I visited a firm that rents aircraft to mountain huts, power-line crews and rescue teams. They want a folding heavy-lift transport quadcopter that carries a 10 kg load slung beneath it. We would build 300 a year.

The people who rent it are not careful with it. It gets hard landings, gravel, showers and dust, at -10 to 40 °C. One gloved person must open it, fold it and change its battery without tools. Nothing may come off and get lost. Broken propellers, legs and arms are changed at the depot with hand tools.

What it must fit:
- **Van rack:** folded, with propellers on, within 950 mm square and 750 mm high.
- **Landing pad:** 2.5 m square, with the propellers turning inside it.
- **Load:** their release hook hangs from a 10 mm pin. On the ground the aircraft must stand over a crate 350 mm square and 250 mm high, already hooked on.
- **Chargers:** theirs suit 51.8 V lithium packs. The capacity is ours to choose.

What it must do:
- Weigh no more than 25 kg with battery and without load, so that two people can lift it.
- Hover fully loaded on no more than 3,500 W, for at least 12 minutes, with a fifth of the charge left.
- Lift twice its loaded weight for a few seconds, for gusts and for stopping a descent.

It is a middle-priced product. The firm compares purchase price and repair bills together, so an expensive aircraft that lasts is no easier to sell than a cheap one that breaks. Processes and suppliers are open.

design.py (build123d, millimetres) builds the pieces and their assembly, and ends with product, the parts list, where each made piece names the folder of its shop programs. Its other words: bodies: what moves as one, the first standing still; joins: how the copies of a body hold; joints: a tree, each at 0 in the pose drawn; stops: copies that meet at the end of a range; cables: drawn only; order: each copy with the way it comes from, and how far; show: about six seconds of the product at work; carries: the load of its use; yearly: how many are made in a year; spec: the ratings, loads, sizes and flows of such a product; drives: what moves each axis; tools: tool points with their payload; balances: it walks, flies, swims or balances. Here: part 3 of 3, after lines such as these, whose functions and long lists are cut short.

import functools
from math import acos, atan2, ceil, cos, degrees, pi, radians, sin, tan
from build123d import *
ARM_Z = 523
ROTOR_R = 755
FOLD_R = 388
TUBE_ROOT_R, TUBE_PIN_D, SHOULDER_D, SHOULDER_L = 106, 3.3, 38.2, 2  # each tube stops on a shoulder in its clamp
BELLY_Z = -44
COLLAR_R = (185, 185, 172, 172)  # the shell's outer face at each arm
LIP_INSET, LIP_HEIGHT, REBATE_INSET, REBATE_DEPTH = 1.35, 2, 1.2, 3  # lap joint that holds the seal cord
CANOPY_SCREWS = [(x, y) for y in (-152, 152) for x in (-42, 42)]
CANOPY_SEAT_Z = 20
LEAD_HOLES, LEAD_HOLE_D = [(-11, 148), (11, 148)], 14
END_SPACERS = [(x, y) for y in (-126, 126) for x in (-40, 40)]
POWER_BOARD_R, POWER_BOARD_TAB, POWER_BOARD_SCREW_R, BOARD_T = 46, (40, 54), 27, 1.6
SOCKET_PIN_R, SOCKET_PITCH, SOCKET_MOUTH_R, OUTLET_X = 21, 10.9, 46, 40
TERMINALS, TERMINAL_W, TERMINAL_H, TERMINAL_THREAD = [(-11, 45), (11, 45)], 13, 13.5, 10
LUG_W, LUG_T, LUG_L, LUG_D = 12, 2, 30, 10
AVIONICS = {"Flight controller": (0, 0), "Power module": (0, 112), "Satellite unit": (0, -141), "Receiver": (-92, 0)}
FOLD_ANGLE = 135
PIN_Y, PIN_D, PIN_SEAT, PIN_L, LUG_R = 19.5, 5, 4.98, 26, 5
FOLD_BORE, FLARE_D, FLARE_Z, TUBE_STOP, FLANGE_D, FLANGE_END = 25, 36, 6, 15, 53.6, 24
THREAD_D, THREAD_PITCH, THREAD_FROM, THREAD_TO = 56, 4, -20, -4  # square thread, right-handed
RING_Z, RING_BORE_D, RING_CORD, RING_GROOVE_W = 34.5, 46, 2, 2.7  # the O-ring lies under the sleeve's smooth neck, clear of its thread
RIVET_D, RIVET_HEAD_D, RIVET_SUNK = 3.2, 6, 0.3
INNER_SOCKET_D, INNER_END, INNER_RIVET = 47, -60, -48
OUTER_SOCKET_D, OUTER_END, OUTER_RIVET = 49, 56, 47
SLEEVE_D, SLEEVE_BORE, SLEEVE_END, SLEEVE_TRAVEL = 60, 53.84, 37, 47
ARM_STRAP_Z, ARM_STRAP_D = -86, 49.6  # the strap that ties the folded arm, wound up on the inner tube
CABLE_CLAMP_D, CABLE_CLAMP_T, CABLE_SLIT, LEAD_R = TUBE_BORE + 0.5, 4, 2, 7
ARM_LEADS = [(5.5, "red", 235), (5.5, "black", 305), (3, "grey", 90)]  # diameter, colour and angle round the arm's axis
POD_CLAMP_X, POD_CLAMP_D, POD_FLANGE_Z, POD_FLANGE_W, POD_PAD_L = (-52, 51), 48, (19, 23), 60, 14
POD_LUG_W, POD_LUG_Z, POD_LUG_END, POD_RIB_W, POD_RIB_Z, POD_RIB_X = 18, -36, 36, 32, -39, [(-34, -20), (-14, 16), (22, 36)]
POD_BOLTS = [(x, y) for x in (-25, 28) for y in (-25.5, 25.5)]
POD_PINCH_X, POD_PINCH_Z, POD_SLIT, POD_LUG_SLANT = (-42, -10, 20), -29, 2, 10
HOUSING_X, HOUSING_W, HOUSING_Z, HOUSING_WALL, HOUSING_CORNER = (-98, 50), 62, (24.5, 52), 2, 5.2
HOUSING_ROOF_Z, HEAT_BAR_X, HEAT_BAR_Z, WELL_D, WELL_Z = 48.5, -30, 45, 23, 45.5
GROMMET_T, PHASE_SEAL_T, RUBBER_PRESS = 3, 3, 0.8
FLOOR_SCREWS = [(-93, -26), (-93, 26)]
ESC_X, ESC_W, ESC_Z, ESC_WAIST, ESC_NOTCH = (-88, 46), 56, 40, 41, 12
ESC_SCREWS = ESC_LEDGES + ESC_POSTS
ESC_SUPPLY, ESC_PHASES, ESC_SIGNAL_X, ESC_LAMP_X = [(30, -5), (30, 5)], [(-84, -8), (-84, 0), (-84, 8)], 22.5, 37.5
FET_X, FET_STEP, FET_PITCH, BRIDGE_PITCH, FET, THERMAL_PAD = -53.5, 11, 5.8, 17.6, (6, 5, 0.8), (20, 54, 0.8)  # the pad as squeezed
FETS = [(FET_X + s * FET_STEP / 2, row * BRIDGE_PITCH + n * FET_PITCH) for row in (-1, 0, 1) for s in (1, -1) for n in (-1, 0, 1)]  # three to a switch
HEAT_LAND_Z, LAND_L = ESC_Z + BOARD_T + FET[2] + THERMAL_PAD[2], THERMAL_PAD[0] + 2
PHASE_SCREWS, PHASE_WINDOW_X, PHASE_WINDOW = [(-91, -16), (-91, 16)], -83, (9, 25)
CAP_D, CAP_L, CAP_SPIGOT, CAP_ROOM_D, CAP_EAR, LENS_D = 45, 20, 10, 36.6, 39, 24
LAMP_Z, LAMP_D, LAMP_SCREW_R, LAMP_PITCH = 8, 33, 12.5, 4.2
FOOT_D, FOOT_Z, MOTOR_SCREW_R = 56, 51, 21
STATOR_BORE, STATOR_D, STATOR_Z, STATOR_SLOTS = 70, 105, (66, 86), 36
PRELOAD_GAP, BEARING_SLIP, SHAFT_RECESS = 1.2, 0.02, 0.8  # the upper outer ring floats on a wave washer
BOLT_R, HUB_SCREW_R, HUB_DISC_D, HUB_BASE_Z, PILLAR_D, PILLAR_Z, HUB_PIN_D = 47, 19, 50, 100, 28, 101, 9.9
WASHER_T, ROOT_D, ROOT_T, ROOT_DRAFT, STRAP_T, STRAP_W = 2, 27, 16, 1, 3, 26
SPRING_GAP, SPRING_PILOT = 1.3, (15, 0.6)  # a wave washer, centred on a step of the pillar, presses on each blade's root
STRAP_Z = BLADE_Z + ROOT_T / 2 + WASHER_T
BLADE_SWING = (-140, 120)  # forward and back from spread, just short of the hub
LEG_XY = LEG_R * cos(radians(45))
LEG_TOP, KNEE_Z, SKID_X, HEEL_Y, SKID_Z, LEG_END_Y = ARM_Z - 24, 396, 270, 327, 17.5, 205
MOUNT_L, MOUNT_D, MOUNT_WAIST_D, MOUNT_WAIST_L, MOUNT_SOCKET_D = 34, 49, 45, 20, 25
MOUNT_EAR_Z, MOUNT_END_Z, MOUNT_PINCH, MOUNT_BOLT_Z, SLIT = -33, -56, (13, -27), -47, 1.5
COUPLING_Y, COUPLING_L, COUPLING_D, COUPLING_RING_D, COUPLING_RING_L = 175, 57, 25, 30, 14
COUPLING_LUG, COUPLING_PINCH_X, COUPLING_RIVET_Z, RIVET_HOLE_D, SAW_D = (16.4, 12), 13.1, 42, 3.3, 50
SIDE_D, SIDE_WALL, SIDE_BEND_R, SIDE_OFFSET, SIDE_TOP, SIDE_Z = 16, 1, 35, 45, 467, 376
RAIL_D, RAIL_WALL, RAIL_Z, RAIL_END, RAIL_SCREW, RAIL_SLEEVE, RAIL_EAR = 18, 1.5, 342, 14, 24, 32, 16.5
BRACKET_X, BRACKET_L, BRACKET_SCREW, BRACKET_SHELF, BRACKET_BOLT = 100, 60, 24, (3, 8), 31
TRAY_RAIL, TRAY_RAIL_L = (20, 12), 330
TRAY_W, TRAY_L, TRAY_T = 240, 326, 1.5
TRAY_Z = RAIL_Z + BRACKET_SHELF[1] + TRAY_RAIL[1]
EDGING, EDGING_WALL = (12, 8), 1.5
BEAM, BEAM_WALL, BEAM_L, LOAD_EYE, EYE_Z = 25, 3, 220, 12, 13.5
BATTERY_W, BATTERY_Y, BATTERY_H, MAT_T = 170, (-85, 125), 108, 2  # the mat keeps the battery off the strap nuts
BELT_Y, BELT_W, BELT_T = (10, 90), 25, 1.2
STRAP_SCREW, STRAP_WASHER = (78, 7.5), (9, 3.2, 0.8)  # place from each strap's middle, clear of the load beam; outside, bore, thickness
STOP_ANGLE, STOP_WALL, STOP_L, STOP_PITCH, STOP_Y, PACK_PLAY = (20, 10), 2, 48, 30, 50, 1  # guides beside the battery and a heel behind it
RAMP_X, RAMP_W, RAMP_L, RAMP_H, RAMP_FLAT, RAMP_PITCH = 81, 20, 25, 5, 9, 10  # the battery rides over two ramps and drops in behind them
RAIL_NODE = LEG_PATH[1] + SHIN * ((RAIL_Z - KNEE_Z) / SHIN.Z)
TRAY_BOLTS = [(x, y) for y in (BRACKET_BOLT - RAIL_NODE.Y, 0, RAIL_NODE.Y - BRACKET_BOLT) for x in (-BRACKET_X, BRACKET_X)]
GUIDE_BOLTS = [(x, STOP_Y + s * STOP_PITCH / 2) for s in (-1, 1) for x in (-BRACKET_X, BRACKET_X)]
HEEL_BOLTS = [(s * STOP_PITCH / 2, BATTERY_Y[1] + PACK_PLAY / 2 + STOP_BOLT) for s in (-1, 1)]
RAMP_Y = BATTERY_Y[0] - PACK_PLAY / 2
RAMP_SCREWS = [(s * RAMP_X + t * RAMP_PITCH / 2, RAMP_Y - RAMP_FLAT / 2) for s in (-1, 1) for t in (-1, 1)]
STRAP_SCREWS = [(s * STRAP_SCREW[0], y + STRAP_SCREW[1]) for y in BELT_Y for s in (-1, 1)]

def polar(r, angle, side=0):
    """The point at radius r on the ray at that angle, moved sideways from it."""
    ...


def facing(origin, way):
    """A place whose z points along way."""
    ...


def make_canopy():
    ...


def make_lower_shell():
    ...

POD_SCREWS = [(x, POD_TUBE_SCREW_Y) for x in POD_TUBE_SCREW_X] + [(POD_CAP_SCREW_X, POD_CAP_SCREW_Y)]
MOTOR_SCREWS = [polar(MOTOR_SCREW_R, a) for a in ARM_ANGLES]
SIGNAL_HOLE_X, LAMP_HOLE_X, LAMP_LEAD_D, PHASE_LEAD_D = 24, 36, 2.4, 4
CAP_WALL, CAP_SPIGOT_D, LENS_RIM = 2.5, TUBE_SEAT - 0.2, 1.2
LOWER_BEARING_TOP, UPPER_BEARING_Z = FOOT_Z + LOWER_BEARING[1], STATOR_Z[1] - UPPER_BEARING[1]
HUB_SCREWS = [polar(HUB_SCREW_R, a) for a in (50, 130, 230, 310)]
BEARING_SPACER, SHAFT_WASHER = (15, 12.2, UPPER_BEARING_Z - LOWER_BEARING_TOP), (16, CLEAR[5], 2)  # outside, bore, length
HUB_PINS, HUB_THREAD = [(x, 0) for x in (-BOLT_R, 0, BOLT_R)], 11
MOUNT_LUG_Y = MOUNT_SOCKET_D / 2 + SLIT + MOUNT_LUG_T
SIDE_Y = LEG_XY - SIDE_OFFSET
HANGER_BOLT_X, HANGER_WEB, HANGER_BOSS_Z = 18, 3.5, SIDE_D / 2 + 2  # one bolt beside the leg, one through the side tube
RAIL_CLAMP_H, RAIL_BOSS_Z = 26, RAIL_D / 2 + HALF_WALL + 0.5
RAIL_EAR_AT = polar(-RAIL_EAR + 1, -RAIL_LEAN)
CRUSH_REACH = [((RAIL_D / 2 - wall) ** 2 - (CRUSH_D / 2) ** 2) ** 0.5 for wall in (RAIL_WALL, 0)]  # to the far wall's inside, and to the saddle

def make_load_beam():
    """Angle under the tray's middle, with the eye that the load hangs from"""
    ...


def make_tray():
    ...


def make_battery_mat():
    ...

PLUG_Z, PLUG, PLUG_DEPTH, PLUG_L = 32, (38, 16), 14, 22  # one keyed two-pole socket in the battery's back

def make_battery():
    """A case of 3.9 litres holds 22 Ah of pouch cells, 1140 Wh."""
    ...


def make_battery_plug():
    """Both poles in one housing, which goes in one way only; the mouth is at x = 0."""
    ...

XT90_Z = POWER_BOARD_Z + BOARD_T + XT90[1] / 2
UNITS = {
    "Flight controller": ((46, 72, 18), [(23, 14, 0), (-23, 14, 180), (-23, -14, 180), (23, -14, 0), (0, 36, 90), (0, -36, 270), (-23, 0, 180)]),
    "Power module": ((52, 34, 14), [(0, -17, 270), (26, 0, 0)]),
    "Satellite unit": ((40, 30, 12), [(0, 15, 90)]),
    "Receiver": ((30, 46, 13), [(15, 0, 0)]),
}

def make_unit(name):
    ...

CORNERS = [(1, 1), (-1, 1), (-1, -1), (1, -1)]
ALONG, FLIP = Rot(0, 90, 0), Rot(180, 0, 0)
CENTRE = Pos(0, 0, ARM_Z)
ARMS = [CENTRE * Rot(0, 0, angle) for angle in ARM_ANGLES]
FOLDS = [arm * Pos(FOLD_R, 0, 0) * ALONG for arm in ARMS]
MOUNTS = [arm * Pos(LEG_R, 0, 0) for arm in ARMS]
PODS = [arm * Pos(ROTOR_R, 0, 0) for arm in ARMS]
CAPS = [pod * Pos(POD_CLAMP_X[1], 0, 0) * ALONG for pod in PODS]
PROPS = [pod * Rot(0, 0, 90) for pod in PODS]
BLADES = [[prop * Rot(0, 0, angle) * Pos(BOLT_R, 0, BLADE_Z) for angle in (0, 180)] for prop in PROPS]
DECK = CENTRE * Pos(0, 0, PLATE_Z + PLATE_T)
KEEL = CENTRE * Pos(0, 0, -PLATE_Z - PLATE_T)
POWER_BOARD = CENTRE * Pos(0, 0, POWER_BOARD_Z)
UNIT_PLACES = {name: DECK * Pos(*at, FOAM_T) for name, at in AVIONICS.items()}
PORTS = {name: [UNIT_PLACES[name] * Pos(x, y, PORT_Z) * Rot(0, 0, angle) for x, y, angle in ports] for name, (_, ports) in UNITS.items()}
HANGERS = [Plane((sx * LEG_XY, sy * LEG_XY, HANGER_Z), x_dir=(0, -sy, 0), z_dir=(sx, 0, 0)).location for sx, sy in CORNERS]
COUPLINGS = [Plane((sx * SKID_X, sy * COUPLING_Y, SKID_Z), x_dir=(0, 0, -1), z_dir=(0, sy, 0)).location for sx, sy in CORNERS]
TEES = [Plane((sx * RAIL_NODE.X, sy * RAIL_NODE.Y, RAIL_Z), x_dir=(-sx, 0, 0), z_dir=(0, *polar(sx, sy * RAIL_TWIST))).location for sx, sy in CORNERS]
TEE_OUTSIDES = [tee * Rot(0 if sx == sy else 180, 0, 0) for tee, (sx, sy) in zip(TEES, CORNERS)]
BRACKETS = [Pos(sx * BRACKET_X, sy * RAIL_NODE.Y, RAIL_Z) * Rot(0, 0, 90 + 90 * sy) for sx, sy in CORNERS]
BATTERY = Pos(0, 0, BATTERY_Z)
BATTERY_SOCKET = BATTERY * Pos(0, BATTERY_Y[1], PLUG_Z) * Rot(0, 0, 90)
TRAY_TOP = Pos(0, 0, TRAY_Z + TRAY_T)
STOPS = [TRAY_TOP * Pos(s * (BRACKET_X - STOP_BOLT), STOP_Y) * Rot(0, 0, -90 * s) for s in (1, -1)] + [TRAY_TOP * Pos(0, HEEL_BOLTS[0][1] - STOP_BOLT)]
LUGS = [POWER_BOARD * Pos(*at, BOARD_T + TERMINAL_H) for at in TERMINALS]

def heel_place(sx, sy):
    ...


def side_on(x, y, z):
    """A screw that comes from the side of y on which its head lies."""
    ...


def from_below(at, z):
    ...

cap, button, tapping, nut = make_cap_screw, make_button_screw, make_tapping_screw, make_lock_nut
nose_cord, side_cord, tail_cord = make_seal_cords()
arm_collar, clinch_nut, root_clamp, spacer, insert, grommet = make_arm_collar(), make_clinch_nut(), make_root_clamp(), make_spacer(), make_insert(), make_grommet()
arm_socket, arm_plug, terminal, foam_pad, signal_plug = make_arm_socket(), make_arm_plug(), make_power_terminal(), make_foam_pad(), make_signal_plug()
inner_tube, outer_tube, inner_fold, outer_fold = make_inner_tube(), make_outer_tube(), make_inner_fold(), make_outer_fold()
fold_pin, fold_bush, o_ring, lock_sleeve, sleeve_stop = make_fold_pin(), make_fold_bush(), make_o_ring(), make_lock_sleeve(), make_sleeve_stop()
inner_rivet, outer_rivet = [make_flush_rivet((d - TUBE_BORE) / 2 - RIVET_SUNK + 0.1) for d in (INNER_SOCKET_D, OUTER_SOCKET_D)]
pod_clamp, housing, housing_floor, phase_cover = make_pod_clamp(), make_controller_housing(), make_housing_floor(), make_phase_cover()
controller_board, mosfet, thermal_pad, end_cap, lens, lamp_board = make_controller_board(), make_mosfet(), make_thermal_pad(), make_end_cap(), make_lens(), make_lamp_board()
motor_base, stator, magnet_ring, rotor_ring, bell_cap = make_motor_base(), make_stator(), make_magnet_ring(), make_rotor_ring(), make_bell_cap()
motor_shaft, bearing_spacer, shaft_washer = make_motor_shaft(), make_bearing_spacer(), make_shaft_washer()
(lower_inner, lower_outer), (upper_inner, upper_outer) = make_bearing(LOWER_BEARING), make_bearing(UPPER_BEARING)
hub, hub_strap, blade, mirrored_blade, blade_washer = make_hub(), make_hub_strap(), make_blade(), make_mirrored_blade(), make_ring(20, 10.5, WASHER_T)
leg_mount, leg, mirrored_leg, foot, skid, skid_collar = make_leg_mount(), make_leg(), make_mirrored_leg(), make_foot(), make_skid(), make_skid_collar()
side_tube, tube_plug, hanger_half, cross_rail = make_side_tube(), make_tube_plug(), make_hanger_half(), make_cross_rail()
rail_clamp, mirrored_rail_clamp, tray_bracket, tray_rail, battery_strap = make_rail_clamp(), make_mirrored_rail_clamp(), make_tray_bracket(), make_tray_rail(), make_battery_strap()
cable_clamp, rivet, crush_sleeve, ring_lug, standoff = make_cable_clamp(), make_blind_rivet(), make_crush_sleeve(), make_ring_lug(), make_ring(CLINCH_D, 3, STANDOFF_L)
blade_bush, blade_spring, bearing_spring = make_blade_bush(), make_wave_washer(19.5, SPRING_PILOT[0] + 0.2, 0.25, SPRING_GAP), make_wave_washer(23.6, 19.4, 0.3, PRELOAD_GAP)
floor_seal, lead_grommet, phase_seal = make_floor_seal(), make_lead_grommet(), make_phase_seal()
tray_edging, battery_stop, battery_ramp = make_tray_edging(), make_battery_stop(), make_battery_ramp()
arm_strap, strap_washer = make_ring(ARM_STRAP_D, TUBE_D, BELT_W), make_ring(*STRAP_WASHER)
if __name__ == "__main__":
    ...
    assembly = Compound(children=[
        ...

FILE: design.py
        *[arm * Pos(SOCKET_MOUTH_R, 0, XT90_Z) * arm_socket for arm in ARMS],  # Arm socket
        *[arm * Pos(SOCKET_MOUTH_R, 0, XT90_Z) * arm_plug for arm in ARMS],  # Arm plug
        *[DECK * Pos(*AVIONICS[name]) * Rot(0, 0, 90 * (w < length)) * foam_pad for name, ((w, length, _), _) in UNITS.items()],  # Foam pad
        UNIT_PLACES["Flight controller"] * make_unit("Flight controller"),  # Flight controller-1
        UNIT_PLACES["Power module"] * make_unit("Power module"),  # Power module-1
        UNIT_PLACES["Satellite unit"] * make_unit("Satellite unit"),  # Satellite unit-1
        UNIT_PLACES["Receiver"] * make_unit("Receiver"),  # Receiver-1
        *[port * signal_plug for ports in PORTS.values() for port in ports],  # Signal plug
        CENTRE * make_lower_shell(),  # Lower shell-1
        *[CENTRE * Pos(*at, BELLY_Z) * grommet for at in LEAD_HOLES],  # Grommet
        *[KEEL * from_below(at, -2) * cap(3, 10) for at in END_SPACERS],  # Shell screw
        CENTRE * nose_cord,  # Nose cord-1
        CENTRE * tail_cord,  # Tail cord-1
        *[CENTRE * place * side_cord for place in (Pos(0, 0, 0), Pos(0, 0, LIP_HEIGHT + REBATE_DEPTH) * Rot(0, 180, 0))],  # Side cord
        CENTRE * make_canopy(),  # Canopy-1
        *[CENTRE * from_below(at, CANOPY_SEAT_Z) * insert for at in CANOPY_SCREWS],  # Canopy insert
        *[CENTRE * from_below(at, CANOPY_SEAT_Z - 2) * cap(3, 6) for at in CANOPY_SCREWS],  # Canopy screw
        *[arm * Pos(r, 0, 0) * ALONG * arm_collar for arm, r in zip(ARMS, COLLAR_R)],  # Arm collar
        *[arm * Pos(TUBE_ROOT_R, 0, 0) * inner_tube for arm in ARMS],  # Inner tube
        *[arm * Pos(FOLD_R + TUBE_STOP, 0, 0) * outer_tube for arm in ARMS],  # Outer tube
        *[fold * inner_fold for fold in FOLDS],  # Inner fold
        *[fold * outer_fold for fold in FOLDS],  # Outer fold
        *[fold * Pos(-PIN_L / 2, PIN_Y, 0) * ALONG * fold_pin for fold in FOLDS],  # Fold pin
        *[fold * Pos(0, PIN_Y, 0) * ALONG * fold_bush for fold in FOLDS],  # Fold bush
        *[fold * Pos(0, 0, RING_Z) * o_ring for fold in FOLDS],  # O-ring
        *[fold * lock_sleeve for fold in FOLDS],  # Lock sleeve
        *[fold * sleeve_stop for fold in FOLDS],  # Sleeve stop
        *[fold * Pos(0, 0, ARM_STRAP_Z) * arm_strap for fold in FOLDS],  # Arm strap
        *[arm * Plane.YZ.offset(TUBE_ROOT_R).location * cable_clamp for arm in ARMS],  # Cable clamp
        *[fold * side_on(0, s * (INNER_SOCKET_D / 2 - RIVET_SUNK), INNER_RIVET) * inner_rivet for fold in FOLDS for s in (-1, 1)],  # Inner tube rivet
        *[fold * side_on(0, s * (OUTER_SOCKET_D / 2 - RIVET_SUNK), OUTER_RIVET) * outer_rivet for fold in FOLDS for s in (-1, 1)],  # Outer tube rivet
        *[pod * pod_clamp for pod in PODS],  # Pod clamp
        *[pod * side_on(x, -POD_LUG_W / 2, POD_PINCH_Z) * cap(4, 16) for pod in PODS for x in POD_PINCH_X],  # Pod pinch screw
        *[pod * side_on(x, s * y, 0) * button(3, 6) for pod in PODS for s in (-1, 1) for x, y in POD_SCREWS],  # Pod side screw
        *[pod * from_below(at, POD_FLANGE_Z[0]) * cap(4, 14) for pod in PODS for at in POD_BOLTS],  # Pod bolt
        *[pod * housing for pod in PODS],  # Controller housing
        *[pod * Pos(0, 0, POD_FLANGE_Z[1]) * housing_floor for pod in PODS],  # Housing floor
        *[pod * from_below(at, POD_FLANGE_Z[1]) * button(3, 6) for pod in PODS for at in FLOOR_SCREWS],  # Floor screw
        *[pod * Pos(0, 0, HOUSING_Z[0]) * floor_seal for pod in PODS],  # Floor seal
        *[pod * Pos(0, 0, HOUSING_Z[0] - GROMMET_T) * lead_grommet for pod in PODS],  # Lead grommet
        *[pod * Pos(0, 0, HEAT_BAR_Z) * phase_seal for pod in PODS],  # Phase seal
        *[pod * Pos(0, 0, ESC_Z) * controller_board for pod in PODS],  # Controller board
        *[pod * Pos(*at, ESC_Z + BOARD_T) * mosfet for pod in PODS for at in FETS],  # Transistor
        *[pod * from_below(at, ESC_Z) * button(3, 6) for pod in PODS for at in ESC_SCREWS],  # Controller screw
        *[pod * Pos(FET_X, 0, HEAT_LAND_Z) * thermal_pad for pod in PODS],  # Thermal pad
        *[pod * Pos(0, 0, HOUSING_Z[1]) * phase_cover for pod in PODS],  # Phase cover
        *[pod * from_below(at, HEAT_BAR_Z) * tapping(2.9, 16) for pod in PODS for at in PHASE_SCREWS],  # Phase cover screw
        *[place * end_cap for place in CAPS],  # End cap
        *[place * Pos(0, 0, CAP_L - LENS_RIM) * lens for place in CAPS],  # Lens
        *[place * Pos(0, 0, LAMP_Z) * lamp_board for place in CAPS],  # Lamp board
        *[place * from_below((0, s * LAMP_SCREW_R), LAMP_Z) * tapping(2.2, 6.5) for place in CAPS for s in (-1, 1)],  # Lamp screw
        *[pod * motor_base for pod in PODS],  # Motor base
        *[pod * from_below(at, HOUSING_ROOF_Z) * button(4, 12) for pod in PODS for at in MOTOR_SCREWS],  # Motor screw
        *[pod * stator for pod in PODS],  # Stator
        *[pod * Pos(0, 0, FOOT_Z) * lower_outer for pod in PODS],  # Lower bearing outer
        *[pod * Pos(0, 0, FOOT_Z) * lower_inner for pod in PODS],  # Lower bearing inner
        *[pod * Pos(0, 0, UPPER_BEARING_Z) * upper_outer for pod in PODS],  # Upper bearing outer
        *[pod * Pos(0, 0, UPPER_BEARING_Z) * upper_inner for pod in PODS],  # Upper bearing inner
        *[pod * Pos(0, 0, LOWER_BEARING_TOP) * bearing_spacer for pod in PODS],  # Bearing spacer
        *[pod * Pos(0, 0, UPPER_BEARING_Z - PRELOAD_GAP) * bearing_spring for pod in PODS],  # Bearing spring
        *[pod * motor_shaft for pod in PODS],  # Motor shaft
        *[pod * from_below((0, 0), FOOT_Z) * shaft_washer for pod in PODS],  # Shaft washer
        *[pod * from_below((0, 0), FOOT_Z - SHAFT_WASHER[2]) * button(5, 10) for pod in PODS],  # Shaft screw
        *[prop * magnet_ring for prop in PROPS],  # Magnet ring
        *[prop * rotor_ring for prop in PROPS],  # Rotor ring
        *[prop * bell_cap for prop in PROPS],  # Bell cap
        *[prop * hub for prop in PROPS],  # Hub
        *[prop * Pos(*at, HUB_BASE_Z) * button(4, 12) for prop in PROPS for at in HUB_SCREWS],  # Hub screw
        *[prop * Pos(x, 0, z) * blade_washer for prop in PROPS for z in (PILLAR_Z + SPRING_GAP, STRAP_Z - WASHER_T) for x in (BOLT_R, -BOLT_R)],  # Blade washer
        *[prop * Pos(x, 0, PILLAR_Z) * blade_spring for prop in PROPS for x in (BOLT_R, -BOLT_R)],  # Blade spring
        *[place * blade for pair in BLADES[0::2] for place in pair],  # Blade
        *[place * mirrored_blade for pair in BLADES[1::2] for place in pair],  # Mirrored blade
        *[place * blade_bush for pair in BLADES for place in pair],  # Blade bush
        *[prop * Pos(0, 0, STRAP_Z) * hub_strap for prop in PROPS],  # Hub strap
        *[prop * Pos(*at, STRAP_Z + STRAP_T) * button(5, 12) for prop in PROPS for at in HUB_PINS],  # Blade bolt
        *[mount * leg_mount for mount in MOUNTS],  # Leg mount
        *[mount * side_on(s * MOUNT_PINCH[0], MOUNT_LUG_Y, MOUNT_PINCH[1]) * cap(3, 16) for mount in MOUNTS for s in (-1, 1)],  # Mount screw
        *[mount * from_below((0, 0), LEG_TOP - ARM_Z) * button(3, 6) for mount in MOUNTS],  # Mount pin screw
        *[mount * side_on(0, -MOUNT_SOCKET_D / 2, MOUNT_BOLT_Z) * button(4, 30) for mount in MOUNTS],  # Leg bolt

        *[mount * side_on(0, MOUNT_SOCKET_D / 2, MOUNT_BOLT_Z) * nut(4) for mount in MOUNTS],  # Leg nut
        *[Rot(0, 0, angle) * leg for angle in (0, 180)],  # Leg
        *[Rot(0, 0, angle) * mirrored_leg for angle in (0, 180)],  # Mirrored leg
        *[heel_place(*corner) * foot for corner in CORNERS],  # Foot
        *[facing((s * SKID_X, 1 - LEG_END_Y, SKID_Z), (0, 1, 0)) * skid for s in (1, -1)],  # Skid
        *[place * skid_collar for place in COUPLINGS],  # Skid collar
        *[place * side_on(COUPLING_PINCH_X, -COUPLING_LUG[1] / 2, COUPLING_RING_L / 2) * cap(3, 12) for place in COUPLINGS],  # Skid screw
        *[place * facing((-COUPLING_D / 2, 0, COUPLING_RIVET_Z), (-1, 0, 0)) * rivet for place in COUPLINGS],  # Collar rivet
        *[Pos(s * LEG_XY, 0, 0) * side_tube for s in (1, -1)],  # Side tube
        *[Pos(sx * LEG_XY, sy * SIDE_Y, SIDE_TOP) * tube_plug for sx, sy in CORNERS],  # Tube plug
        *[place * Rot(angle, 0, 0) * hanger_half for place in HANGERS for angle in (0, 180)],  # Hanger half
        *[place * Pos(HANGER_BOLT_X, 0, HANGER_WEB) * button(3, 12) for place in HANGERS],  # Hanger bolt
        *[place * Pos(SIDE_OFFSET, 0, HANGER_BOSS_Z) * button(3, 25) for place in HANGERS],  # Side tube bolt
        *[place * from_below((x, 0), -z) * nut(3) for place in HANGERS for x, z in ((HANGER_BOLT_X, HANGER_WEB), (SIDE_OFFSET, HANGER_BOSS_Z))],  # Hanger nut
        *[Rot(0, 0, angle) * Pos(0, RAIL_NODE.Y, RAIL_Z) * cross_rail for angle in (0, 180)],  # Cross rail
        *[tee * rail_clamp for tee in TEES],  # Rail clamp
        *[tee * mirrored_rail_clamp for tee in TEES],  # Mirrored rail clamp
        *[tee * Pos(RAIL_SCREW, 0, RAIL_BOSS_Z) * button(4, 30) for tee in TEE_OUTSIDES],  # Rail bolt
        *[tee * from_below((RAIL_SCREW, 0), -RAIL_BOSS_Z) * nut(4) for tee in TEE_OUTSIDES],  # Rail nut
        *[tee * Pos(RAIL_EAR_AT[0], sx * sy * RAIL_EAR_AT[1], HANGER_WEB) * button(3, 12) for tee, (sx, sy) in zip(TEE_OUTSIDES, CORNERS)],  # Ear bolt
        *[tee * from_below((RAIL_EAR_AT[0], sx * sy * RAIL_EAR_AT[1]), -HANGER_WEB) * nut(3) for tee, (sx, sy) in zip(TEE_OUTSIDES, CORNERS)],  # Ear nut
        *[place * facing((s * BRACKET_SCREW, -CRUSH_REACH[0], 0), (0, 1, 0)) * crush_sleeve for place in BRACKETS for s in (-1, 1)],  # Crush sleeve
        *[place * tray_bracket for place in BRACKETS],  # Tray bracket
        *[place * side_on(s * BRACKET_SCREW, -RAIL_D / 2, 0) * button(4, 25) for place in BRACKETS for s in (-1, 1)],  # Bracket screw
        *[Pos(s * BRACKET_X, 0, TRAY_Z - TRAY_RAIL[1] / 2) * Rot(0, 0, 90) * tray_rail for s in (1, -1)],  # Tray rail
        Pos(0, BEAM / 2, TRAY_Z - TRAY_RAIL[1]) * FLIP * make_load_beam(),  # Load beam-1
        Pos(0, 0, TRAY_Z) * make_tray(),  # Tray-1
        *[Pos(*at, TRAY_Z + TRAY_T) * button(4, 25) for at in TRAY_BOLTS],  # Tray bolt
        *[from_below(at, RAIL_Z + BRACKET_SHELF[0] if at[1] else TRAY_Z - TRAY_RAIL[1] - BEAM_WALL) * nut(4) for at in TRAY_BOLTS],  # Tray nut
        *[Plane((s * (TRAY_W / 2 + EDGING_WALL), 0, TRAY_Z + TRAY_T + EDGING_WALL - EDGING[0] / 2), x_dir=(0, 1, 0), z_dir=(-s, 0, 0)).location * tray_edging for s in (1, -1)],  # Tray edging
        *[place * battery_stop for place in STOPS],  # Battery stop
        *[TRAY_TOP * Pos(*at, STOP_WALL) * button(4, 25) for at in GUIDE_BOLTS],  # Guide bolt
        *[TRAY_TOP * Pos(*at, STOP_WALL) * button(4, 10) for at in HEEL_BOLTS],  # Heel bolt
        *[from_below(at, z) * nut(4) for places, z in ((GUIDE_BOLTS, TRAY_Z - TRAY_RAIL[1]), (HEEL_BOLTS, TRAY_Z)) for at in places],  # Stop nut
        *[TRAY_TOP * Pos(s * RAMP_X, RAMP_Y) * battery_ramp for s in (-1, 1)],  # Battery ramp
        *[from_below(at, TRAY_Z) * button(3, 6) for at in RAMP_SCREWS],  # Ramp screw
        Pos(0, sum(BATTERY_Y) / 2, TRAY_Z + TRAY_T) * make_battery_mat(),  # Battery mat-1
        BATTERY * make_battery(),  # Battery-1
        *[BATTERY * Pos(0, y, 0) * battery_strap for y in BELT_Y],  # Battery strap
        *[TRAY_TOP * Pos(*at) * clinch_nut for at in STRAP_SCREWS],  # Strap nut
        *[from_below(at, TRAY_Z - BELT_T) * strap_washer for at in STRAP_SCREWS],  # Strap washer
        *[from_below(at, TRAY_Z - BELT_T - STRAP_WASHER[2]) * cap(3, 5) for at in STRAP_SCREWS],  # Strap screw
        BATTERY_SOCKET * make_battery_plug(),  # Battery plug-1
    ])


# ================================================================ The product
def made(name, material, finish):
    return {name: {"folder": name.lower().replace(" ", "_"), "material": material, "finish": finish}}


def bought(what, *names, **more):
    return {name: {"bought": what, **more} for name in names}


def own(name, k, each=1):
    """The copies of a piece that belong to arm or corner k, if each has so many."""
    return [f"{name}-{k * each + n}" for n in range(1, each + 1)]


def every(name, count):
    return own(name, 0, count)


def spot(place, x=0, y=0, z=0):
    return [round(v, 3) for v in (place * Pos(x, y, z)).position]


def way(place, x=0, y=0, z=0):
    return [round(v, 5) for v in ((place * Pos(x, y, z)).position - place.position).normalized()]


ALU, HARD_ALU, SHEET_ALU, NYLON, RUBBER = "aluminium 6061-T6", "aluminium 7075-T6", "aluminium 5052-H32", "PA6-GF30", "rubber EPDM"
ANODISED, BLACK, RED, BLACK_STEEL = "#2b2b2d anodised", "#262628 plastic", "#f01818 plastic", "blackened steel"
MOTOR = "frameless outrunner motor 105 x 20, 36 slots, 42 magnets, 100 rpm/V, 14S, 150 A"
pieces = {}
for name in ("Bottom plate", "Top plate", "Root clamp", "Spacer", "Crush sleeve", "Lock sleeve", "Pod clamp", "Controller housing", "Motor base", "Bell cap",
             "Bearing spacer", "Hub strap", "Leg mount", "Leg", "Mirrored leg", "Skid", "Skid collar", "Side tube", "Cross rail", "Tray bracket", "Tray rail", "Load beam", "Tray",
             "Tray edging", "Battery stop", "Battery ramp"):
    pieces |= made(name, ALU, ANODISED)
for name in ("Inner fold", "Outer fold", "Hub"):
    pieces |= made(name, HARD_ALU, ANODISED)
for name in ("Hanger half", "Rail clamp", "Mirrored rail clamp"):
    pieces |= made(name, NYLON, BLACK)
for name in ("Arm collar", "Sleeve stop", "Cable clamp", "Lead grommet", "Phase seal", "Foot", "Battery mat"):
    pieces |= made(name, RUBBER, "black rubber")
pieces |= made("Power board", "FR4", "green") | made("Controller board", "FR4", "green") | made("Lamp board", "FR4", "black")
pieces |= made("Canopy", "ASA", RED) | made("Lower shell", "ASA", RED) | made("Phase cover", "ASA", BLACK) | made("End cap", "ASA", BLACK) | made("Lens", "PC", "clear")
pieces |= made("Blade", "PA6-CF30", "#3c3c3e plastic") | made("Mirrored blade", "PA6-CF30", "#3c3c3e plastic") | made("Board cover", SHEET_ALU, ANODISED) | made("Housing floor", SHEET_ALU, ANODISED)
pieces |= made("Rotor ring", "mild steel S235", "#2b2b2d paint") | made("Motor shaft", "stainless steel 420", "stainless steel") | made("Shaft washer", "stainless steel 303", "stainless steel")
pieces |= made("Fold bush", "phosphor bronze", "bronze") | made("Blade bush", "phosphor bronze", "bronze") | made("Foam pad", "foam", "grey foam") | made("Floor seal", "foam", "black foam")
for what, *names in (
    ("ISO7380 M4x8", "Frame screw"), ("ISO4762 M4x12", "Root pinch screw"), ("ISO4762 M4x16", "Pod pinch screw"), ("ISO4762 M4x14", "Pod bolt"), ("ISO4762 M3x16", "Mount screw"), ("ISO4762 M3x12", "Skid screw"),
    ("ISO4762 M3x10", "Shell screw"), ("ISO4762 M3x6", "Canopy screw"), ("ISO4762 M3x5", "Strap screw"), ("ISO7380 M3x8", "Spacer screw", "Root screw", "Power board screw"),
    ("ISO7380 M3x6", "Cover screw", "Floor screw", "Controller screw", "Pod side screw", "Mount pin screw", "Ramp screw"),
    ("ISO7380 M3x12", "Hanger bolt", "Ear bolt"), ("ISO7380 M4x12", "Motor screw", "Hub screw"), ("ISO7380 M4x30", "Leg bolt"), ("ISO7380 M3x25", "Side tube bolt"), ("ISO7380 M5x10", "Shaft screw"), ("ISO7380 M5x12", "Blade bolt"),
    ("ISO7380 M4x25", "Guide bolt"), ("ISO7380 M4x10", "Heel bolt"), ("ISO10511 M4", "Leg nut", "Rail nut", "Tray nut", "Stop nut"), ("ISO10511 M3", "Hanger nut", "Ear nut"),
    ("TAPPING 2.9x16", "Phase cover screw"), ("TAPPING 2.2x6.5", "Lamp screw"),
):
    pieces |= bought(what, *names, finish=BLACK_STEEL)
pieces |= bought("ISO7380 M4x25", "Bracket screw", "Tray bolt", finish="stainless steel") | bought("ISO7380 M4x30", "Rail bolt", finish="stainless steel") | bought("ISO7380 M6x10", "Terminal screw")
pieces |= bought("INSERT M3x4", "Canopy insert") | bought("ISO2338 5x26", "Fold pin") | bought("ORING 46x2", "O-ring") | bought("NYLON M10", "Blade washer", finish=BLACK)
pieces |= bought("CLINCH M3", "Cover nut", "Strap nut") | bought("blind rivet ISO 15977 3.2 x 8", "Collar rivet", material="aluminium", finish=ANODISED, grams=0.2, set=True)
pieces |= bought("STANDOFF M3x16", "Board standoff")
pieces |= bought("countersunk blind rivet ISO 15978 3.2 x 10", "Inner tube rivet", "Outer tube rivet", material="aluminium", finish=ANODISED, grams=0.2, set=True)
pieces |= bought("wave spring washer 15.2 x 19.5 x 0.25, 1.9 free, 33 N at 1.3", "Blade spring", material="spring steel", finish=BLACK_STEEL, grams=0.2, flexible=True)
pieces |= bought("wave spring washer for a bearing 19.4 x 23.6 x 0.3, 2 free, 38 N at 1.2", "Bearing spring", material="spring steel", finish=BLACK_STEEL, grams=0.3, flexible=True)
pieces |= bought("BEARING 6001", "Lower bearing outer", "Lower bearing inner") | bought("BEARING 6901", "Upper bearing outer", "Upper bearing inner")
pieces |= bought(MOTOR, "Stator", material="copper", finish="copper", grams=520) | bought(MOTOR, "Magnet ring", material="steel", finish="nickel", grams=125)
pieces |= bought("carbon fibre tube 40 x 37, 267 long", "Inner tube", material="carbon fibre", finish="#38383a plastic", grams=75)
pieces |= bought("carbon fibre tube 40 x 37, 374 long", "Outer tube", material="carbon fibre", finish="#38383a plastic", grams=105)
pieces |= bought("lithium battery pack 14S 51.8 V 22 Ah 15 C with 300 A fuse, protection and thermistor", "Battery", material="ABS", finish="#1e1e20 plastic", grams=6900)
pieces |= bought("keyed two-pole anti-spark battery plug, 180 A, 300 A peak", "Battery plug", material="PA6", finish=BLACK, grams=35)
pieces |= bought("hook-and-loop webbing strap 25 x 650", "Battery strap", material="fabric", finish="black fabric", grams=14)
pieces |= bought("hook-and-loop webbing strap 25 x 480, one end sewn into a loop for a 40 tube", "Arm strap", material="fabric", finish="black fabric", grams=10)
pieces |= bought("large washer 3.2 x 9 x 0.8", "Strap washer", material="steel", finish=BLACK_STEEL, grams=0.3)
pieces |= bought("XT90PW board socket, 90 A peak", "Arm socket", material="PA6", finish="yellow plastic", grams=9)
pieces |= bought("XT90 cable plug, 90 A peak", "Arm plug", material="PA6", finish="yellow plastic", grams=9)
pieces |= bought("press-fit power terminal M6, 13 x 13, 25 pins, 250 A", "Power terminal", material="brass", finish="tin", grams=17,
                 threads=[{"male": False, "d": 6, "pitch": 1, "from": [0, 0, TERMINAL_H], "to": [0, 0, TERMINAL_H - TERMINAL_THREAD]}])
pieces |= bought("crimp ring lug M6 for 6 AWG, with sleeve", "Ring lug", material="copper", finish="tin", grams=7)
pieces |= bought("keyed signal plug, 5 pins", "Signal plug", material="PA6", finish="white plastic", grams=0.4)
pieces |= bought("flight controller with gyros, accelerometers and barometer, 5 V 5 W", "Flight controller", material="aluminium", finish="dark grey paint", grams=90)
pieces |= bought("power module, 14S to 5 V 3 A, with voltage sensing", "Power module", material="aluminium", finish=ANODISED, grams=40)
pieces |= bought("satellite positioning unit with compass, 5 V 1 W", "Satellite unit", material="ABS", finish=BLACK, grams=35)
pieces |= bought("radio receiver 2.4 GHz, 5 V 1 W", "Receiver", material="ABS", finish=BLACK, grams=20)
pieces |= bought("MOSFET BSC040N10NS5SC with a metal top for cooling, 100 V 140 A, 4 milliohm", "Transistor", material="epoxy", finish="tin", grams=0.1)
pieces |= bought("self-adhesive silicone thermal pad 20 x 54 x 1, 5 W/m K", "Thermal pad", material="silicone", finish="blue rubber", grams=3)
pieces |= bought("rubber cable grommet 8 x 14", "Grommet", material="rubber", finish="black rubber", grams=1.2)
pieces |= bought("ribbed tube end plug 16", "Tube plug", material="TPE", finish="black rubber", grams=1.5)
pieces |= bought("silicone sponge seal cord 1.5", "Nose cord", "Tail cord", "Side cord", material="foam", finish="grey rubber", grams=0.3)

LEGS = ["Leg-1", "Mirrored leg-1", "Leg-2", "Mirrored leg-2"]
BLADE_COPIES = [own("Mirrored blade" if k % 2 else "Blade", k // 2, 2) for k in range(4)]
ON_ARM = {"Outer tube": 1, "Outer fold": 1, "Fold bush": 1, "O-ring": 1, "Sleeve stop": 1, "Outer tube rivet": 2, "Pod clamp": 1, "Pod pinch screw": 3, "Pod side screw": 6, "Pod bolt": 4,
          "Controller housing": 1, "Housing floor": 1, "Floor screw": 2, "Controller board": 1, "Transistor": len(FETS), "Controller screw": len(ESC_SCREWS), "Thermal pad": 1, "Phase cover": 1, "Phase cover screw": 2,
          "End cap": 1, "Lens": 1, "Lamp board": 1, "Lamp screw": 2, "Motor base": 1, "Motor screw": 4, "Stator": 1, "Lower bearing outer": 1, "Upper bearing outer": 1,
          "Bearing spring": 1, "Floor seal": 1, "Lead grommet": 1, "Phase seal": 1}
ON_ROTOR = {"Bell cap": 1, "Rotor ring": 1, "Magnet ring": 1, "Motor shaft": 1, "Lower bearing inner": 1, "Upper bearing inner": 1, "Bearing spacer": 1, "Shaft washer": 1, "Shaft screw": 1,
            "Hub": 1, "Hub screw": 4, "Blade spring": 2, "Blade washer": 4, "Hub strap": 1, "Blade bolt": 3}
SLEEVE_TURN = 360 * SLEEVE_TRAVEL / THREAD_PITCH  # the sleeve leaves its thread after four turns and slides the rest
ABOVE, BELOW = [0, 0, 1], [0, 0, -1]


def put(copies, come_from, travel, **more):
    return {"put": [copies] if isinstance(copies, str) else copies, "from": come_from, "travel": travel, **more}


def group(name, first, *steps):
    return {"group": name, "steps": [{"put": [first]}, *steps]}


bodies, joints, stops, joins, drives, cables = {"frame": ["Bottom plate-1"]}, [], [], [], [], []
arm_steps, gear_steps, rail_steps, propeller_steps = [], [], [], []
for k, (arm, fold, pod, (sx, sy)) in enumerate(zip(ARMS, FOLDS, PODS, CORNERS)):
    n = k + 1
    out, inward, left, right = way(arm, x=1), way(arm, x=-1), way(arm, y=1), way(arm, y=-1)
    hand = -1 if k % 2 else 1

    bodies[f"arm {n}"] = [copy for name, each in ON_ARM.items() for copy in own(name, k, each)]
    bodies[f"sleeve {n}"] = [f"Lock sleeve-{n}"]
    bodies[f"rotor {n}"] = [copy for name, each in ON_ROTOR.items() for copy in own(name, k, each)]
    joints += [  # an unlocked arm swings free against its stop, and is strapped there for transport
        {"name": f"fold {n}", "type": "hinge", "on": "frame", "moves": f"arm {n}", "at": spot(fold, y=PIN_Y), "axis": ABOVE, "range": [0, FOLD_ANGLE], "after": {f"lock {n}": SLEEVE_TURN}},
        {"name": f"lock {n}", "type": "screw", "on": f"arm {n}", "moves": f"sleeve {n}", "at": spot(fold), "axis": out, "pitch": THREAD_PITCH, "range": [0, SLEEVE_TURN], "comes_out": True},
        {"name": f"rotor {n}", "type": "hinge", "on": f"arm {n}", "moves": f"rotor {n}", "at": spot(pod, z=STATOR_Z[0]), "axis": [0, 0, hand]},
    ]
    stops += [{"joint": f"fold {n}", "at": at, "between": [f"Outer fold-{n}", f"Inner fold-{n}"]} for at in (0, FOLD_ANGLE)]
    stops += [{"joint": f"lock {n}", "at": at, "between": [f"Lock sleeve-{n}", f"{name}-{n}"]} for at, name in ((0, "Outer fold"), (SLEEVE_TURN, "Sleeve stop"))]
    blade_steps = []
    for letter, copy, place, washer, bush in zip("ab", BLADE_COPIES[k], BLADES[k], own("Blade washer", k, 4), own("Blade bush", k, 2)):
        bodies[f"blade {n}{letter}"] = [copy, bush]
        joins.append([copy, bush, "overmould"])
        blade_steps += [group(f"blade {n}{letter}", bush, put(copy, ABOVE, 20)), put(f"@blade {n}{letter}", ABOVE, 30)]  # the bush stands in the blade's mould
        joints.append({"name": f"blade {n}{letter}", "type": "hinge", "on": f"rotor {n}", "moves": f"blade {n}{letter}", "at": spot(place), "axis": [0, 0, -hand], "range": list(BLADE_SWING), "holds_by": [washer, copy]})
    drives.append({"joint": f"rotor {n}", "by": [f"Stator-{n}", f"Magnet ring-{n}"], "rated": 4.5, "peak": 10, "speed": 4200 * 6, "brake": False})  # the propeller takes the peak torque at 3100 rpm

    joins += [[f"{a}-{n}", f"{b}-{n}", how] for a, b, how in (
        ("Inner tube", "Inner fold", "glue"), ("Outer tube", "Outer fold", "glue"), ("Sleeve stop", "Outer tube", "glue"), ("Fold pin", "Inner fold", "press"), ("Fold bush", "Outer fold", "press"),
        ("Root clamp", "Inner tube", "clamp"), ("Pod clamp", "Outer tube", "clamp"), ("Leg mount", "Inner tube", "clamp"), ("Lens", "End cap", "glue"), ("Stator", "Motor base", "glue"), ("Magnet ring", "Rotor ring", "glue"),
        ("Rotor ring", "Bell cap", "glue"), ("Motor shaft", "Bell cap", "press"), ("Lower bearing outer", "Motor base", "press"),
        ("Thermal pad", "Controller housing", "glue"), ("Cable clamp", "Inner tube", "press"), ("Floor seal", "Housing floor", "glue"), ("Lead grommet", "Housing floor", "press"),
        ("Phase seal", "Controller housing", "press"))]
    joins += [[f"Arm plug-{n}", f"Arm socket-{n}", "press"]]  # held by its sprung contacts
    joins += [[f"Arm strap-{n}", f"Inner tube-{n}", "tie"]]  # its sewn loop stays between leg mount and fold
    joins += [[f"Canopy insert-{n}", "Canopy-1", "press"]]  # melted in, and held by its knurl
    joins += [[f"Cover nut-{n}", "Bottom plate-1", "press"], [f"Board standoff-{n}", "Board cover-1", "press"], [f"Skid collar-{n}", LEGS[k], "glue"]]
    joins += [[copy, f"Controller board-{n}", "solder"] for copy in own("Transistor", k, len(FETS))]
    joins += [[f"Arm socket-{n}", "Power board-1", "solder"], [f"Foot-{n}", LEGS[k], "overmould"], [f"Leg mount-{n}", LEGS[k], "clamp"]]
    side = 1 if sx > 0 else 2
    joins += [[f"Skid collar-{n}", f"Skid-{side}", "clamp"], [f"Tube plug-{n}", f"Side tube-{side}", "press"]]
    joins += [[half, LEGS[k], "clamp"] for half in own("Hanger half", k, 2)]
    joins += [[f"{half}-{n}", LEGS[k], "clamp"] for half in ("Rail clamp", "Mirrored rail clamp")]

    inner_rivets, outer_rivets, pod_screws = own("Inner tube rivet", k, 2), own("Outer tube rivet", k, 2), own("Pod side screw", k, 6)
    arm_steps += [
        group(f"bell {n}", f"Bell cap-{n}", put(f"Motor shaft-{n}", ABOVE, 50), put(f"Rotor ring-{n}", BELOW, 45), put(f"Magnet ring-{n}", BELOW, 40)),
        group(f"motor {n}", f"Motor base-{n}", put(f"Stator-{n}", ABOVE, 30), put([f"Lower bearing outer-{n}", f"Lower bearing inner-{n}"], BELOW, 15), put(f"Bearing spacer-{n}", ABOVE, 35),
              put(f"Bearing spring-{n}", ABOVE, 15), put([f"Upper bearing outer-{n}", f"Upper bearing inner-{n}"], ABOVE, 15), put(f"@bell {n}", ABOVE, 45),
              put(f"Shaft washer-{n}", BELOW, 10), put(f"Shaft screw-{n}", BELOW, 20)),
        group(f"controller {n}", f"Controller board-{n}", put(own("Transistor", k, len(FETS)), ABOVE, 10)),
        group(f"lamp {n}", f"End cap-{n}", put(f"Lens-{n}", out, 10), put(f"Lamp board-{n}", inward, 30), put(own("Lamp screw", k, 2), inward, 30)),
        # The floor and its grommet go on over the pod's leads, which are then soldered to the controller and get their plugs
        group(f"floor {n}", f"Housing floor-{n}", put(f"Floor seal-{n}", ABOVE, 10), put(f"Lead grommet-{n}", BELOW, 10)),
        group(f"pod {n}", f"Controller housing-{n}", put(f"@motor {n}", ABOVE, 30), put(own("Motor screw", k, 4), BELOW, 45), put(f"Phase seal-{n}", ABOVE, 15), put(f"Phase cover-{n}", ABOVE, 10),
              put(own("Phase cover screw", k, 2), BELOW, 45), put(f"Thermal pad-{n}", BELOW, 30), put(f"@controller {n}", BELOW, 30), put(own("Controller screw", k, len(ESC_SCREWS)), BELOW, 30),
              put(f"@floor {n}", BELOW, 10), put(own("Floor screw", k, 2), BELOW, 15), put(f"Pod clamp-{n}", BELOW, 10), put(own("Pod bolt", k, 4), BELOW, 80),
              put(f"@lamp {n}", out, 20), put(pod_screws[2], right, 15), put(pod_screws[5], left, 15)),
        group(f"tongue {n}", f"Outer fold-{n}", put(f"Fold bush-{n}", ABOVE, 40), put(f"O-ring-{n}", out, 30), put(f"Outer tube-{n}", out, 50), put(outer_rivets[0], right, 15), put(outer_rivets[1], left, 15)),
        # The pod's leads are drawn through the open arm with their plugs on, and only then gripped at its root
        group(f"arm {n}", f"Inner tube-{n}", put(f"Inner fold-{n}", out, 55), put(inner_rivets[0], right, 15), put(inner_rivets[1], left, 15), put(f"@tongue {n}", out, 25), put(f"Fold pin-{n}", ABOVE, 45),
              {"put": [f"Lock sleeve-{n}"], "path": [[v * reach for v in out] for reach in (5 * THREAD_PITCH, 400)], "lead": THREAD_PITCH, "at": spot(fold)},
              put(f"Sleeve stop-{n}", out, 345), put(f"Arm strap-{n}", inward, 230), put(f"Leg mount-{n}", inward, 180), put(f"Mount pin screw-{n}", BELOW, 45), put(own("Mount screw", k, 2), left, 25),
              put(f"Arm collar-{n}", inward, 120), put(f"Root clamp-{n}", inward, 60), put(own("Root pinch screw", k, 2), ABOVE, 35),
              put(f"@pod {n}", out, 130), put([*pod_screws[:2], *own("Pod pinch screw", k, 3)], right, 40), put(pod_screws[3:5], left, 15), put(f"Cable clamp-{n}", inward, 20)),
        put(f"@arm {n}", ABOVE, 90),
    ]
    gear_steps += [put(f"Leg bolt-{n}", right, 40), put(f"Leg nut-{n}", left, 15)]
    outside, inside = way(TEE_OUTSIDES[k], z=1), way(TEE_OUTSIDES[k], z=-1)
    halves = own("Hanger half", k, 2)
    rail_steps += [
        put(halves[0], [sx, 0, 0], 20), put(halves[1], [-sx, 0, 0], 20), put([f"Hanger bolt-{n}", f"Side tube bolt-{n}"], [sx, 0, 0], 35), put(own("Hanger nut", k, 2), [-sx, 0, 0], 15),
        put(f"Rail clamp-{n}", way(TEES[k], z=1), 20), put(f"Mirrored rail clamp-{n}", way(TEES[k], z=-1), 20),
        put([f"Rail bolt-{n}", f"Ear bolt-{n}"], outside, 40), put([f"Rail nut-{n}", f"Ear nut-{n}"], inside, 15),
        put(own("Crush sleeve", k, 2), [0, -sy, 0], 25), put(f"Tray bracket-{n}", [0, -sy, 0], 15), put(own("Bracket screw", k, 2), [0, sy, 0], 35),
    ]
    washers = own("Blade washer", k, 4)
    propeller_steps += [
        put(f"Hub-{n}", ABOVE, 10), put(own("Hub screw", k, 4), ABOVE, 35), put(own("Blade spring", k, 2), ABOVE, 25), put(washers[:2], ABOVE, 25), *blade_steps, put(washers[2:], ABOVE, 10),
        put(f"Hub strap-{n}", ABOVE, 10), put(own("Blade bolt", k, 3), ABOVE, 20),
    ]

# Electrics
# Main rail: battery, 51.8 V (58.8 full), 68 A in hover, capped at 250 A by the flight controller, behind the pack's fuse; two 6 AWG leads with ring lugs to the power board. The keyed battery plug is the isolator.
# Each motor: its controller board (47 A phase rated, 105 A peak), fed by two 10 AWG leads from an XT90 socket (73 A peak), with three 12 AWG phase leads.
# 12 V 0.3 A in each pod, from the controller's converter: gate drivers and lamp board; 3.3 V for its processor.
# 5 V 3 A from the power module, which hangs on the power board's fused outlet: flight controller, and through it satellite unit and receiver.
# Throttle and CAN: one signal lead from the flight controller to each controller, which reports its supply current; the compass is corrected by it.
# No brakes or encoders; the radio disarms the motors.
def lead(d, colour, *stations):
    """A cable through stations: body, place, point and heading in that place."""
    cables.append({"d": d, "finish": f"{colour} rubber", "through": [[body, spot(place, *point), way(place, *heading)] for body, place, point, heading in stations]})


def along_arm(k, angle, beside):
    """A lead's stations from the cable clamp to the pod. In each tube the supply pair lies side by side in two loose turns, the slack for the fold."""
    arm, limb, turn = ARMS[k], f"arm {k + 1}", 2 * pi * SLACK_R
    straight = lambda body, x, r, angle=angle: (body, arm, (x, *polar(r, angle)), X)

    def slack(body, start, end):
        pitch = (end - start) / 2
        return [(body, arm, (start + pitch * i / 4, *polar(SLACK_R - 2 * (i in (1, 7)), beside + 90 * i)), (pitch, *polar(turn, beside + 90 * i + 90))) for i in range(1, 8)]

    clamp_end, tube_end = TUBE_ROOT_R + CABLE_CLAMP_T + 4, ROTOR_R + POD_CLAMP_X[0]
    return [straight("frame", TUBE_ROOT_R - 4, LEAD_R), straight("frame", clamp_end, LEAD_R), *slack("frame", clamp_end + 10, FOLD_R - 70), straight("frame", FOLD_R - 45, LOOM_R),
            straight(limb, FOLD_R + 45, LOOM_R), *slack(limb, FOLD_R + 70, tube_end - 20), straight(limb, tube_end, LEAD_R)]


X, Y, Z, BACK, DROP = (1, 0, 0), (0, 1, 0), (0, 0, 1), (-1, 0, 0), (0, 0, -1)
PLUG_END, SLACK_R, LOOM_R, LEAD_IN_R, BATTERY_BEND_R = (4, 0, 0), 11.5, 5, 80, 26
for k, (arm, pod, (sx, sy)) in enumerate(zip(ARMS, PODS, CORNERS)):
    limb, grommet_z = f"arm {k + 1}", HOUSING_Z[0] - GROMMET_T
    for (x, y), (d, colour, angle) in zip(ESC_SUPPLY, ARM_LEADS):
        s = y / abs(y)
        lead(d, colour, ("frame", arm, (SOCKET_MOUTH_R + 14, s * SOCKET_PITCH / 2, XT90_Z), X), ("frame", arm, (LEAD_IN_R, s * d / 2, XT90_Z), X), *along_arm(k, angle, 270 + s * 18),
             (limb, pod, (x - 21, y, -3), X), (limb, pod, (x, y, 18), Z), (limb, pod, (x, y, ESC_Z), Z))
    d, colour, angle = ARM_LEADS[2]
    lead(d, colour, ("frame", PORTS["Flight controller"][k], PLUG_END, X), ("frame", CENTRE, (sx * 40, sy * 20, 24), (0, 0.6 * sy, -1)), ("frame", arm, (LEAD_IN_R - 10, -sx * sy * 6, 8), X),
         *along_arm(k, angle, angle), (limb, pod, (12, 0, 7), X), (limb, pod, (SIGNAL_HOLE_X, 0, grommet_z - 1), Z), (limb, pod, (SIGNAL_HOLE_X, 0, HOUSING_Z[0] + 1), Z), (limb, pod, (ESC_SIGNAL_X, 0, ESC_Z), Z))
    # A braided sleeve guards the three leads through the fold
    cables.append({"d": 2 * LOOM_R + 6, "finish": "black fabric", "through": [[body, spot(arm, FOLD_R + x), way(arm, x=1)] for body, x in (("frame", -45), (limb, 45))]})
    for x, y in ESC_PHASES:
        lead(PHASE_LEAD_D, "black", (limb, pod, (x, y, ESC_Z + BOARD_T), Z), (limb, pod, (PHASE_WINDOW_X, y, HEAT_BAR_Z + 1), Z), (limb, pod, (PHASE_WINDOW_X + 11, y, 57), X),
             (limb, pod, (-57, y, 55), X), (limb, pod, (-45, y, STATOR_Z[0] - 3.5), (0.5, 0, 1)))
    for s, colour in ((-1, "red"), (1, "black")):
        y = s * LAMP_LEAD_D / 4
        lead(LAMP_LEAD_D / 2, colour, (limb, pod, (ESC_LAMP_X - 2, y, ESC_Z), DROP), (limb, pod, (LAMP_HOLE_X, y, HOUSING_Z[0] + 1), DROP), (limb, pod, (LAMP_HOLE_X, y, 14), DROP),
             (limb, CAPS[k], (s * LAMP_PITCH / 2, 0, LAMP_Z), Z))
for (x, y), lug, colour in zip(LEAD_HOLES, LUGS, ("red", "black")):  # the loop behind the battery is the slack to pull the plug
    lead(8, colour, ("frame", BATTERY_SOCKET, (PLUG_L, -x, 0), X), ("frame", BATTERY_SOCKET, (PLUG_L + BATTERY_BEND_R, -x, BATTERY_BEND_R), Z), ("frame", CENTRE, (x, y, BELLY_Z - 3), Z),
         ("frame", CENTRE, (x, y, -24), Z), ("frame", CENTRE, (x / 2, y - 32, 8), (0, -1, 0)), ("frame", lug, (0, LUG_L, LUG_D / 2 - 0.5), (0, -1, 0)))
for port, (name, index) in zip(PORTS["Flight controller"][4:], (("Power module", 0), ("Satellite unit", 0), ("Receiver", 0))):
    lead(3, "grey", ("frame", port, PLUG_END, X), ("frame", PORTS[name][index], PLUG_END, BACK))
lead(3, "red", ("frame", POWER_BOARD, (OUTLET_X, 0, BOARD_T), Z), ("frame", CENTRE, (52, 20, 24), (0, 0.6, 1)), ("frame", CENTRE, (44, 60, 38), Y), ("frame", CENTRE, (44, 98, 37), Y), ("frame", PORTS["Power module"][1], PLUG_END, BACK))

plug_steps, plug_count = [], 0
for i, (name, ports) in enumerate(PORTS.items(), 1):
    joins += [[f"Foam pad-{i}", "Top plate-1", "glue"], [f"{name}-1", f"Foam pad-{i}", "glue"]]
    for port in ports:
        plug_count += 1
        joins.append([f"Signal plug-{plug_count}", f"{name}-1", "press"])  # latched
        plug_steps.append(put(f"Signal plug-{plug_count}", way(port, x=1), 8))
CORDS = ["Nose cord-1", "Tail cord-1", "Side cord-1", "Side cord-2"]
joins += [[copy, "Power board-1", "press"] for copy in every("Power terminal", 2)] + [[copy, "Lower shell-1", "glue"] for copy in CORDS]
joins += [[copy, "Tray-1", "glue"] for copy in ("Battery mat-1", *every("Tray edging", 2))]
joins += [[copy, "Tray-1", "press"] for copy in every("Strap nut", 4)]
joins += [["Battery plug-1", "Battery-1", "press"]]  # held by its sprung contacts
joins += [[strap, "Battery-1", "tie"] for strap in every("Battery strap", 2)]  # drawn tight through the tray and closed by hook and loop


def gear_side(side, rear, front):
    """One skid with its two legs, built aside."""
    halves = [group(f"leg {k + 1}", LEGS[k], {"put": [f"Foot-{k + 1}"], "in_place": "poured"}, put(f"Skid collar-{k + 1}", [0, -CORNERS[k][1], 0], 35), put(f"Collar rivet-{k + 1}", ABOVE, 15)) for k in (rear, front)]
    screws = [put(f"Skid screw-{k + 1}", way(COUPLINGS[k], y=-1), 25) for k in (rear, front)]
    return [*halves, group(f"gear {side}", f"Skid-{side}", put(f"@leg {rear + 1}", [0, 1, 0], 40), put(f"@leg {front + 1}", [0, -1, 0], 40), *screws), put(f"@gear {side}", BELOW, 40)]


order = [
    {"put": ["Bottom plate-1"]}, put([*every("Cover nut", 4), *every("Spacer", 8)], ABOVE, 20), put(every("Spacer screw", 4), BELOW, 15),
    *arm_steps, put(every("Frame screw", 16) + every("Root screw", 4), BELOW, 15),
    group("board cover", "Board cover-1", put(every("Board standoff", 4), BELOW, 20)),
    group("power board", "Power board-1", put([*every("Arm socket", 4), *every("Power terminal", 2)], ABOVE, 10), put("@board cover", BELOW, 10), put(every("Power board screw", 4), ABOVE, 25)),
    put("@power board", BELOW, 40), put(every("Cover screw", 4), BELOW, 15),
    *[{"put": [f"Arm plug-{k + 1}"], "path": [[11 * v for v in way(arm, x=1)], [0, 0, 45]]} for k, arm in enumerate(ARMS)],
    put("Top plate-1", ABOVE, 20), put(own("Frame screw", 1, 16) + own("Root screw", 1, 4) + every("Spacer screw", 12)[4:], ABOVE, 15),
    put(every("Foam pad", 4), ABOVE, 10), put([f"{name}-1" for name in UNITS], ABOVE, 10), *plug_steps,
    group("belly", "Lower shell-1", put(every("Grommet", 2), BELOW, 10), put(CORDS, ABOVE, 10)), put("@belly", BELOW, 70), put(every("Shell screw", 4), BELOW, 35),
    *[{"put": [f"Ring lug-{n}"], "path": [[0, 0, 6], [34 * s, -55, 0], [0, 0, 45]]} for n, s in ((1, -1), (2, 1))], put(every("Terminal screw", 2), ABOVE, 45),
    group("canopy", "Canopy-1", put(every("Canopy insert", 4), BELOW, 30)), put("@canopy", ABOVE, 60), put(every("Canopy screw", 4), BELOW, 75),
    *gear_side(1, 0, 3), *gear_side(2, 1, 2), *gear_steps,
    *[step for side, s, plugs in ((1, 1, (1, 4)), (2, -1, (2, 3))) for step in (group(f"side {side}", f"Side tube-{side}", put([f"Tube plug-{n}" for n in plugs], ABOVE, 15)), put(f"@side {side}", [s, 0, 0], 30))],
    put("Cross rail-1", [0, 1, 0], 30), put("Cross rail-2", [0, -1, 0], 30), *rail_steps,
    group("tray", "Tray-1", put("Tray edging-1", [1, 0, 0], 15), put("Tray edging-2", [-1, 0, 0], 15), put([*every("Strap nut", 4), *every("Battery ramp", 2), "Battery stop-3"], ABOVE, 10), put(every("Ramp screw", 4), BELOW, 15),
          put(every("Heel bolt", 2), ABOVE, 20), put(every("Stop nut", 6)[4:], BELOW, 15)),
    put(every("Tray rail", 2), ABOVE, 20), {"put": ["@tray"], "path": [[0, 0, 2], [0, -380, 0]]}, put("Load beam-1", BELOW, 20), put(every("Battery stop", 2), ABOVE, 15),
    put(every("Tray bolt", 6) + every("Guide bolt", 4), ABOVE, 35), put(every("Tray nut", 6) + every("Stop nut", 4), BELOW, 15),
    put("Battery mat-1", ABOVE, 10), *propeller_steps,
    {"put": ["Battery-1"], "path": [[0, 0, RAMP_H - MAT_T + 0.2], [0, -380, 0]]}, {"put": every("Battery strap", 2), "in_place": "threaded"},
    put(every("Strap washer", 4), BELOW, 20), put(every("Strap screw", 4), BELOW, 20), put("Battery plug-1", [0, 1, 0], 20),
]

SPIN = 1800
product = {
    "name": "Folding heavy-lift transport quadcopter",
    "yearly": 300,
    "pieces": pieces,
    "bodies": bodies,
    "joins": joins,
    "joints": joints,
    "stops": stops,
    "drives": drives,
    "tools": [{"on": "Load beam-1", "at": [0, BEAM / 2, TRAY_Z - TRAY_RAIL[1] - EYE_Z], "payload_kg": 10}],
    "balances": True,
    "cables": cables,
    "order": order,
    "carries": [{"on": ["Load beam-1"], "newtons": 100}],
    "show": [
        {"light": True, "seconds": 0.3},
        {"move": {f"rotor {n}": SPIN for n in range(1, 5)}, "seconds": 3, "steady": True},
        {"move": {f"lock {n}": SLEEVE_TURN for n in range(1, 5)} | {f"blade {n}{letter}": swing * (-1) ** n for n in range(1, 5) for letter, swing in (("a", 90), ("b", -90))}, "seconds": 1.2},
        {"move": {f"fold {n}": FOLD_ANGLE for n in range(1, 5)}, "seconds": 1.8},
    ],
    "spec": {"grams": 22500, "volts": 51.8, "watts": 3500},
}
